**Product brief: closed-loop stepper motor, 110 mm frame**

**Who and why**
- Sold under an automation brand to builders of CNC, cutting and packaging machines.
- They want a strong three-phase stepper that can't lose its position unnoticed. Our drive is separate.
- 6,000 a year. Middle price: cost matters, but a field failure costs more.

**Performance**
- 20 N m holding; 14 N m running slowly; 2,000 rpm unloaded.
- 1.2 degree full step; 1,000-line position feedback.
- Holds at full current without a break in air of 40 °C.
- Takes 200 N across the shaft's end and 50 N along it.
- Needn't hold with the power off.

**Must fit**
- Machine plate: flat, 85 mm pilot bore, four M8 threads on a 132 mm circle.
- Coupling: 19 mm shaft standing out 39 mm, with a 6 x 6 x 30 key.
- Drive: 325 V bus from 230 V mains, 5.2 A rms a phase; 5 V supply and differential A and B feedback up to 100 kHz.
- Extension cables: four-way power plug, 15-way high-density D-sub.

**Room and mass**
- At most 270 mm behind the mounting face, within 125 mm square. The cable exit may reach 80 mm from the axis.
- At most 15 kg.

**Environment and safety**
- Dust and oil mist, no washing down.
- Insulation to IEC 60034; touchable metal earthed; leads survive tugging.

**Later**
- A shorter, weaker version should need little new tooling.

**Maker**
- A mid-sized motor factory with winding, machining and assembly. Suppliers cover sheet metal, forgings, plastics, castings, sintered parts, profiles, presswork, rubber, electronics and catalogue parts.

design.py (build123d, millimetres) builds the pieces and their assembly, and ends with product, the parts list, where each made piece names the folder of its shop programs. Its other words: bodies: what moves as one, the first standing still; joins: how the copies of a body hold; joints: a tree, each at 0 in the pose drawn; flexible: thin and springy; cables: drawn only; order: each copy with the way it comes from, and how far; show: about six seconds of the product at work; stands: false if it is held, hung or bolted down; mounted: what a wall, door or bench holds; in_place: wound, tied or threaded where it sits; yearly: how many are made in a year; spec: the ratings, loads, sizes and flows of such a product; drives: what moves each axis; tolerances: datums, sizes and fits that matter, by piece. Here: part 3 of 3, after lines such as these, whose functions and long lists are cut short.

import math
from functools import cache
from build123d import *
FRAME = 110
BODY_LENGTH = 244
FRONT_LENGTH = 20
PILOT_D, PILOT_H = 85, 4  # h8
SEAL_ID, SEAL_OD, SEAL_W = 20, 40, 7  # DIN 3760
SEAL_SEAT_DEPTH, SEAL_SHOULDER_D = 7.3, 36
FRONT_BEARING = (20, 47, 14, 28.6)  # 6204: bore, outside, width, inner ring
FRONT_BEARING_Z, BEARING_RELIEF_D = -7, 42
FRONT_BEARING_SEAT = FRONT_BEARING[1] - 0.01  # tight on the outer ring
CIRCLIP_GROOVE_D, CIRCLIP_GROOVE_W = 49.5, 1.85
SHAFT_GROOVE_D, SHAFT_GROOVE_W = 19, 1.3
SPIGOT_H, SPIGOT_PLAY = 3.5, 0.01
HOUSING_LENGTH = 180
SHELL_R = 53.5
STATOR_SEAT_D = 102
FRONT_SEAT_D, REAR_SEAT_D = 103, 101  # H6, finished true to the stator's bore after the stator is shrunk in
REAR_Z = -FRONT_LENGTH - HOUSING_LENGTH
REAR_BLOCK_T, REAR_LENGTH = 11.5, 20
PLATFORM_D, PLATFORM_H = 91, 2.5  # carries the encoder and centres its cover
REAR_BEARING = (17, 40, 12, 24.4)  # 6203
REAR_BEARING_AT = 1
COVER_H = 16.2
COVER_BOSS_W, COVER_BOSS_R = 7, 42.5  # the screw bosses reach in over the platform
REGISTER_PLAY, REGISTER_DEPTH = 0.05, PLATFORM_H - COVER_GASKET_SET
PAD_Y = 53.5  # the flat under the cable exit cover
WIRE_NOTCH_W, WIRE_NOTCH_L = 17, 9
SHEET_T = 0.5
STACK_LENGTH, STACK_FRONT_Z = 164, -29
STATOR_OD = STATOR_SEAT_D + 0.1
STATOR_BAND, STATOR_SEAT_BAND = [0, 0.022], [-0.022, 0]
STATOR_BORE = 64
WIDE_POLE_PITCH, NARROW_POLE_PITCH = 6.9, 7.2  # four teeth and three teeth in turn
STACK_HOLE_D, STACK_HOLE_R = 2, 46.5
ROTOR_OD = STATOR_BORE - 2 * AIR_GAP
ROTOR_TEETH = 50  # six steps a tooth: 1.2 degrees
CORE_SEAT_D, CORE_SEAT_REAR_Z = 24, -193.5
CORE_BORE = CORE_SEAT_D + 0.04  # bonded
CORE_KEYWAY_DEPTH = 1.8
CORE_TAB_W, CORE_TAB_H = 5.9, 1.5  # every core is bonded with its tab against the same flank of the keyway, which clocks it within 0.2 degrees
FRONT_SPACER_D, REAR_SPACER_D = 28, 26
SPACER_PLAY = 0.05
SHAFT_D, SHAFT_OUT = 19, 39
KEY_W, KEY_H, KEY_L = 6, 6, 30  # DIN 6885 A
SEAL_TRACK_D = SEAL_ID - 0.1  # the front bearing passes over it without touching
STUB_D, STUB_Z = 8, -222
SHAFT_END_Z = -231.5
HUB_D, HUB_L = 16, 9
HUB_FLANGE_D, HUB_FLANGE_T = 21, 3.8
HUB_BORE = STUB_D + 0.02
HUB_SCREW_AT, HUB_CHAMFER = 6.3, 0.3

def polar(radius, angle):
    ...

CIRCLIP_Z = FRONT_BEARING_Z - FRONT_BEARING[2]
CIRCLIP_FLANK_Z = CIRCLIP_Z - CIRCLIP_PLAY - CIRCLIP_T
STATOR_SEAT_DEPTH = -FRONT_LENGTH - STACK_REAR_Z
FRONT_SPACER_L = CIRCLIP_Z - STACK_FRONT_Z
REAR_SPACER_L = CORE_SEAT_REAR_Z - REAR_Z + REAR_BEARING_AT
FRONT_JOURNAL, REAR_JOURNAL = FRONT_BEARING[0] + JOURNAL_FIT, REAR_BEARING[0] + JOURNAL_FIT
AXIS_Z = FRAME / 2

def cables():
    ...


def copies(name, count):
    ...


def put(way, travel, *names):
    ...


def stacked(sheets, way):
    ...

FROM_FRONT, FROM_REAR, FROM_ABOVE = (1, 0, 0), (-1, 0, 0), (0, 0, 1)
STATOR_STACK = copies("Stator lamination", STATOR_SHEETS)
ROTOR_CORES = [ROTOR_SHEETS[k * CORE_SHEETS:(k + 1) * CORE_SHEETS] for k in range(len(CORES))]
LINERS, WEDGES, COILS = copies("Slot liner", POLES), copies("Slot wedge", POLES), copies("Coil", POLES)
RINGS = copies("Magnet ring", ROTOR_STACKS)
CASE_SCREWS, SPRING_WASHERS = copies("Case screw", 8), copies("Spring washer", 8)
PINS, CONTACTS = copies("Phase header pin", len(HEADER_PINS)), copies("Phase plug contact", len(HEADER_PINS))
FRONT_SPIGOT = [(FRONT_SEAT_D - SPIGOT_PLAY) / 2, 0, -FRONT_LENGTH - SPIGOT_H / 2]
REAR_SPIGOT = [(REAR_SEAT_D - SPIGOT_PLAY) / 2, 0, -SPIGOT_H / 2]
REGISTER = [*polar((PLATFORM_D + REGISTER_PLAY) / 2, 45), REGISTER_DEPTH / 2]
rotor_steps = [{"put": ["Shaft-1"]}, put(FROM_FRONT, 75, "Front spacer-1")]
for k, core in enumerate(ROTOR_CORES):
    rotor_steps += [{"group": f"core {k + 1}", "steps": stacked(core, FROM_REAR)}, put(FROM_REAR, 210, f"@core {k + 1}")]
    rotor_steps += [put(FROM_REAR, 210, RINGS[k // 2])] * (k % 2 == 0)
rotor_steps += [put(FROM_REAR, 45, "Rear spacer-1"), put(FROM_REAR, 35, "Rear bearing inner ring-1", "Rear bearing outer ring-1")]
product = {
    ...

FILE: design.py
    "joins": [
        # The sheets are baked together by their own coat of bonding varnish
        *[[a, b, "glue"] for stack in (STATOR_STACK, *ROTOR_CORES) for a, b in zip(stack, stack[1:])],
        [STATOR_STACK[0], "Housing-1", "press"], [STATOR_STACK[-1], "Housing-1", "press"],
        ["Stator key-1", STATOR_STACK[0], "glue"], ["Stator key-1", STATOR_STACK[-1], "glue"],
        *[[sheet, "Shaft-1", "glue"] for core in ROTOR_CORES for sheet in (core[0], core[-1])],
        *[[ring, sheet, "glue"] for k, ring in enumerate(RINGS) for sheet in (ROTOR_CORES[2 * k][-1], ROTOR_CORES[2 * k + 1][0])],
        *[[a[-1], b[0], "glue"] for a, b in zip(ROTOR_CORES[1::2], ROTOR_CORES[2::2])],
        *[[piece, liner, "glue"] for pieces in (COILS, WEDGES) for piece, liner in zip(pieces, LINERS)],
        *[[coil, "End insulator-1", "tie"] for coil in COILS],
        ["End insulator-1", STATOR_STACK[0], "glue"], ["End insulator-2", STATOR_STACK[-1], "glue"],
        ["Insulating ring-1", "End insulator-1", "glue"], ["Insulating ring-2", "End insulator-2", "glue"],
        ["Connection board-1", "End insulator-1", "glue"],
        *[[pin, "Connection board-1", "solder"] for pin in PINS], ["Phase plug-1", "Phase header-1", "snap"],
        ["Front bearing outer ring-1", "Front shield-1", "press"],
        ["Front bearing inner ring-1", "Shaft-1", "press"], ["Rear bearing inner ring-1", "Shaft-1", "press"],
        ["Shaft seal-1", "Front shield-1", "press"],  # its rim is 0.2 larger when free, and drawn as fitted
        ["Key-1", "Shaft-1", "press"],  # between its two flanks only
        ["Encoder code disc-1", "Disc hub-1", "glue"],  # elastic UV adhesive, on the flange's face only
        ["Encoder read head-1", "Encoder board-1", "solder"], ["Encoder socket-1", "Encoder board-1", "solder"],
        ["Line driver-1", "Encoder board-1", "solder"],
        ["Encoder inner plug-1", "Encoder socket-1", "press"],
        ["Warning label-1", "Encoder cover-1", "glue"],
    ],
    "joints": [{"name": "shaft", "type": "hinge", "on": "frame", "moves": "rotor", "at": [0, 0, AXIS_Z], "axis": [1, 0, 0]}],
    "drives": [{"joint": "shaft", "by": ["Coil-1", "Magnet ring-1"], "rated": 14, "peak": 20, "speed": 12000, "brake": False}],
    # Motor rail: from the external three-phase drive, 325 V chopped (230 V mains), 5.2 A a phase.
    #   The drive holds the fuse and the overcurrent trip, and stops the motor.
    #   Power plug 1 V blue, 2 U red, 3 W black -> power lead, 4 x 0.75 mm2, 600 V -> phase plug and header -> connection board
    #   -> four coils a phase, their crossings sleeved -> star point.
    #   Power plug 4 earth, yellow-green -> earth lug on the rear shield -> bare joint faces and stops -> housing, front shield and both covers.
    #   Held at full current in air of 40 C, the winding loses 110 W and stands at 105 C (class B), the frame and encoder at 90 C;
    #   bolted to a machine that takes heat, at 85 C and 70 C.
    # Encoder rail: from the same drive, 5 V, 0.15 A.
    #   D-sub 2 +5 V red, 3 0 V white -> encoder lead, three twisted pairs in a screen -> encoder board -> read head and line driver.
    #   Line driver -> D-sub 1 A+ black, 13 A- blue, 11 B+ yellow, 12 B- green -> the drive's encoder input.
    #   D-sub shell -> screen -> drain wire -> its own lug on the rear shield.
    "cables": cables(),
    "order": [
        *stacked(STATOR_STACK, FROM_FRONT), put(FROM_FRONT, 180, *LINERS),
        put(FROM_REAR, 10, "End insulator-1"), put(FROM_FRONT, 10, "End insulator-2"),
        {"put": COILS, "in_place": "wound"}, put(FROM_FRONT, 190, *WEDGES), put(FROM_REAR, 175, "Stator key-1"),
        put(FROM_REAR, 10, "Insulating ring-1"), put(FROM_FRONT, 10, "Insulating ring-2"),
        {"group": "terminals", "steps": [{"put": ["Connection board-1"]}, put(FROM_REAR, 10, "Phase header-1", *PINS)]}, put(FROM_REAR, 10, "@terminals"),
        # The housing is heated to 150 C, and guided by the key. When it is cold, the stator's bore is honed,
        # and both seats for the shields are finished on a mandrel in that bore
        put(FROM_REAR, 210, "Housing-1"),
        {"group": "drive end", "steps": [
            {"put": ["Front shield-1"]}, put(FROM_REAR, 25, "Front bearing inner ring-1", "Front bearing outer ring-1"), put(FROM_REAR, 10, "Circlip-1"),
            {"group": "rotor", "steps": rotor_steps}, put(FROM_REAR, 75, "@rotor"), put(FROM_FRONT, 50, "Shaft circlip-1")]},
        put(FROM_FRONT, 220, "@drive end"),
        put(FROM_FRONT, 15, *SPRING_WASHERS[:4]), put(FROM_FRONT, 35, *CASE_SCREWS[:4]),
        {"group": "rear end", "steps": [{"put": ["Rear shield-1"]}, put(FROM_FRONT, 25, "Wave washer-1")]},
        put(FROM_REAR, 40, "@rear end"),
        put(FROM_REAR, 15, *SPRING_WASHERS[4:]), put(FROM_REAR, 35, *CASE_SCREWS[4:]),
        put(FROM_FRONT, 50, "Shaft seal-1"), put(FROM_ABOVE, 10, "Key-1"),
        {"group": "code wheel", "steps": [{"put": ["Disc hub-1"]}, put(FROM_REAR, 10, "Encoder code disc-1")]},
        put(FROM_REAR, 15, "@code wheel"), put(FROM_ABOVE, 10, "Hub set screw, thread lock-1"),
        {"group": "reader", "steps": [{"put": ["Encoder board-1"]}, put(FROM_REAR, 10, "Encoder socket-1", "Line driver-1"), put(FROM_FRONT, 10, "Encoder read head-1")]},
        put((0, -1, 0), 45, "@reader"), put(FROM_REAR, 22, *copies("Read head screw, thread lock", 2)), put(FROM_REAR, 25, "Cover gasket-1"),
        # Both leads come as one tested set, with their plugs, lugs, sleeves, grommet and exit gasket on; its parts stand here singly
        put(FROM_ABOVE, 10, "Encoder inner plug-1"), put(FROM_REAR, 20, "Phase plug-1", *CONTACTS),
        *[put(FROM_REAR, 15, *copies(name, 2)) for name in ("Toothed washer", "Earth lug", "Earth screw")],
        put(FROM_REAR, 25, "Encoder cover-1"), put(FROM_REAR, 30, *copies("Cover screw, thread lock", 4)),
        put(FROM_REAR, 10, "Warning label-1"),
        put(FROM_ABOVE, 10, "Lead clamp-1"), put(FROM_ABOVE, 15, "Exit gasket-1"), put(FROM_ABOVE, 15, "Lead grommet-1"),
        put(FROM_ABOVE, 20, "Cable exit cover-1"), put(FROM_ABOVE, 25, *copies("Exit cover screw, thread lock", 4)),
        put(FROM_ABOVE, 20, "Encoder plug hood-1", "Encoder plug shell-1", *copies("Encoder plug thumbscrew", 2)),
        put(FROM_ABOVE, 20, "Shrink sleeve-1"), put(FROM_ABOVE, 20, "Power plug-1"), {"put": ["Cable tie-1"], "in_place": "tied"},
    ],
    "tolerances": {
        "Front shield": {"general": "ISO 2768-mK", "datums": [[(FRONT_SEAT_D + FRAME) / 4, 0, -FRONT_LENGTH], FRONT_SPIGOT], "features": [
            {"at": FRONT_SPIGOT, "size": "js6"},
            {"at": [FRONT_BEARING_SEAT / 2, 0, (FRONT_BEARING_Z + CIRCLIP_Z) / 2], "size": "JS6", "position": 0.02, "ra": 0.8},
            {"at": [(FRONT_BEARING_SEAT + BEARING_RELIEF_D) / 4, 0, FRONT_BEARING_Z], "place": 0.02},
            {"at": [(FRONT_BEARING_SEAT + CIRCLIP_GROOVE_D) / 4, 0, CIRCLIP_FLANK_Z], "place": 0.02},
            {"at": [PILOT_D / 2, 0, PILOT_H / 2], "size": "h8", "position": 0.04},
            {"at": [SEAL_OD / 2, 0, PILOT_H - SEAL_SEAT_DEPTH / 2], "size": "H8", "position": 0.05, "ra": 1.6}]},
        "Rear shield": {"general": "ISO 2768-mK", "datums": [[(REAR_SEAT_D + FRAME) / 4, 0, 0], REAR_SPIGOT], "features": [
            {"at": REAR_SPIGOT, "size": "js6"},
            {"at": [REAR_BEARING[1] / 2, 0, REAR_BEARING_AT + REAR_BEARING[2] / 2], "size": "H6", "position": 0.02, "ra": 0.8},
            {"at": [PLATFORM_D / 2, 0, REAR_LENGTH + PLATFORM_H / 2], "size": "h8", "position": 0.04},
            {"at": [0, PAD_Y, REAR_BLOCK_T / 2], "place": 0.05}]},
        "Encoder cover": {"general": "ISO 2768-mK", "datums": [[*polar(COVER_BOSS_R + 1.5, 45), REGISTER_DEPTH], REGISTER], "features": [
            {"at": REGISTER, "size": "H8"},
            {"at": [0, PAD_Y, (WIRE_NOTCH_L + COVER_H) / 2], "place": 0.05}]},
        "Housing": {"general": "ISO 2768-mK", "datums": [[(FRONT_SEAT_D / 2 + FRAME / 2) / 2, 0, 0], [STATOR_SEAT_D / 2, 0, -STATOR_SEAT_DEPTH / 2]], "features": [
            {"at": [STATOR_SEAT_D / 2, 0, -STATOR_SEAT_DEPTH / 2], "size": STATOR_SEAT_BAND, "ra": 0.8},
            {"at": [FRONT_SEAT_D / 2, 0, -SPIGOT_H / 2], "size": "H6", "position": 0.02},
            {"at": [REAR_SEAT_D / 2, 0, SPIGOT_H / 2 - HOUSING_LENGTH], "size": "H6", "position": 0.02},
            {"at": [(STATOR_SEAT_D / 2 + SHELL_R) / 2, 0, -HOUSING_LENGTH], "place": 0.1}]},

        "Stator lamination": {"general": "ISO 2768-mK", "datums": [[0, STACK_HOLE_R, 0], [STATOR_OD / 2, 0, SHEET_T / 2]], "features": [
            {"at": [STATOR_OD / 2, 0, SHEET_T / 2], "size": STATOR_BAND},
            {"at": [*polar(STATOR_BORE / 2, WIDE_POLE_PITCH / 2), SHEET_T / 2], "size": "H7", "position": 0.02}]},
        "Rotor lamination": {"general": "ISO 2768-mK", "datums": [[CORE_BORE, 0, -SHEET_T / 2], [CORE_BORE / 2, 0, 0]], "features": [
            {"at": [CORE_BORE / 2, 0, 0], "size": [-0.03, 0.03]},
            *[{"at": [side * CORE_TAB_W / 2, (CORE_SEAT_D - CORE_TAB_H) / 2, 0], "place": 0.035} for side in (-1, 1)],
            {"at": [*polar(ROTOR_OD / 2, 90 + 90 / ROTOR_TEETH), 0], "size": "h7"}]},
        "Front spacer": {"general": "ISO 2768-mK", "datums": [[FRONT_SPACER_D / 2 - 2, 0, 0], [(FRONT_BEARING[0] + SPACER_PLAY) / 2, 0, FRONT_SPACER_L / 2]], "features": [
            {"at": [(FRONT_BEARING[0] + SPACER_PLAY) / 2, 0, FRONT_SPACER_L / 2], "size": "H9"},
            {"at": [FRONT_SPACER_D / 2 - 2, 0, FRONT_SPACER_L], "place": 0.03}]},
        "Rear spacer": {"general": "ISO 2768-mK", "datums": [[REAR_SPACER_D / 2 - 2, 0, 0], [(REAR_BEARING[0] + SPACER_PLAY) / 2, 0, REAR_SPACER_L / 2]], "features": [
            {"at": [(REAR_BEARING[0] + SPACER_PLAY) / 2, 0, REAR_SPACER_L / 2], "size": "H9"},
            {"at": [REAR_SPACER_D / 2 - 2, 0, REAR_SPACER_L], "place": 0.05}]},
        "Disc hub": {"general": "ISO 2768-mK", "datums": [[(HUB_D + HUB_FLANGE_D) / 4, 0, HUB_FLANGE_T], [HUB_BORE / 2, 0, HUB_FLANGE_T / 2]], "features": [
            {"at": [HUB_BORE / 2, 0, HUB_FLANGE_T / 2], "size": "JS7"},
            {"at": [HUB_D / 2, 0, HUB_SCREW_AT], "size": "h9"}]},
        "Shaft": {"general": "ISO 2768-mK", "datums": [[(FRONT_BEARING[0] + CORE_SEAT_D) / 4, 0, STACK_FRONT_Z], [FRONT_JOURNAL / 2, 0, CIRCLIP_Z]], "features": [
            {"at": [FRONT_JOURNAL / 2, 0, CIRCLIP_Z], "size": "js5", "ra": 0.4},
            {"at": [SEAL_TRACK_D / 2, 0, 0], "size": "js7", "ra": 0.4},
            {"at": [(SHAFT_GROOVE_D + SEAL_TRACK_D) / 4, 0, FRONT_BEARING_Z + SHAFT_GROOVE_W], "place": 0.03},
            *[{"at": [side * KEY_W / 2, (CORE_SEAT_D - CORE_KEYWAY_DEPTH) / 2, CORE_SEAT_REAR_Z / 2], "place": 0.02} for side in (-1, 1)],
            {"at": [REAR_JOURNAL / 2, 0, REAR_Z - REAR_BEARING_AT - REAR_BEARING[2] / 2], "size": "js5", "position": 0.02, "ra": 0.4},
            {"at": [(REAR_BEARING[0] + CORE_SEAT_D) / 4, 0, CORE_SEAT_REAR_Z], "place": 0.1},
            {"at": [CORE_SEAT_D / 2, 0, CORE_SEAT_REAR_Z / 2], "size": "h6", "position": 0.02},
            {"at": [STUB_D / 2, 0, (STUB_Z + SHAFT_END_Z) / 2], "size": "h6", "position": 0.02},
            {"at": [SHAFT_D / 2, 0, SHAFT_OUT / 2], "size": "h7", "position": 0.02, "ra": 0.8}]},
    },
    "show": [{"move": {"shaft": 90}, "seconds": 0.8}, {"move": {"shaft": 180}, "seconds": 0.8},
             {"move": {"shaft": 900}, "seconds": 2.6, "steady": True}, {"move": {"shaft": 0}, "seconds": 1.8}],
    "stands": False, "mounted": ["Front shield-1"],  # bolted to its machine by the flange
    "spec": {"grams": 12800, "size": [BODY_LENGTH + SHAFT_OUT, None, None], "volts": 230, "rpm": 2000, "loads": [{"joint": "shaft", "newton_metres": 20}],
             "mates": [["Front shield-1", "PCD 132"]]},
}
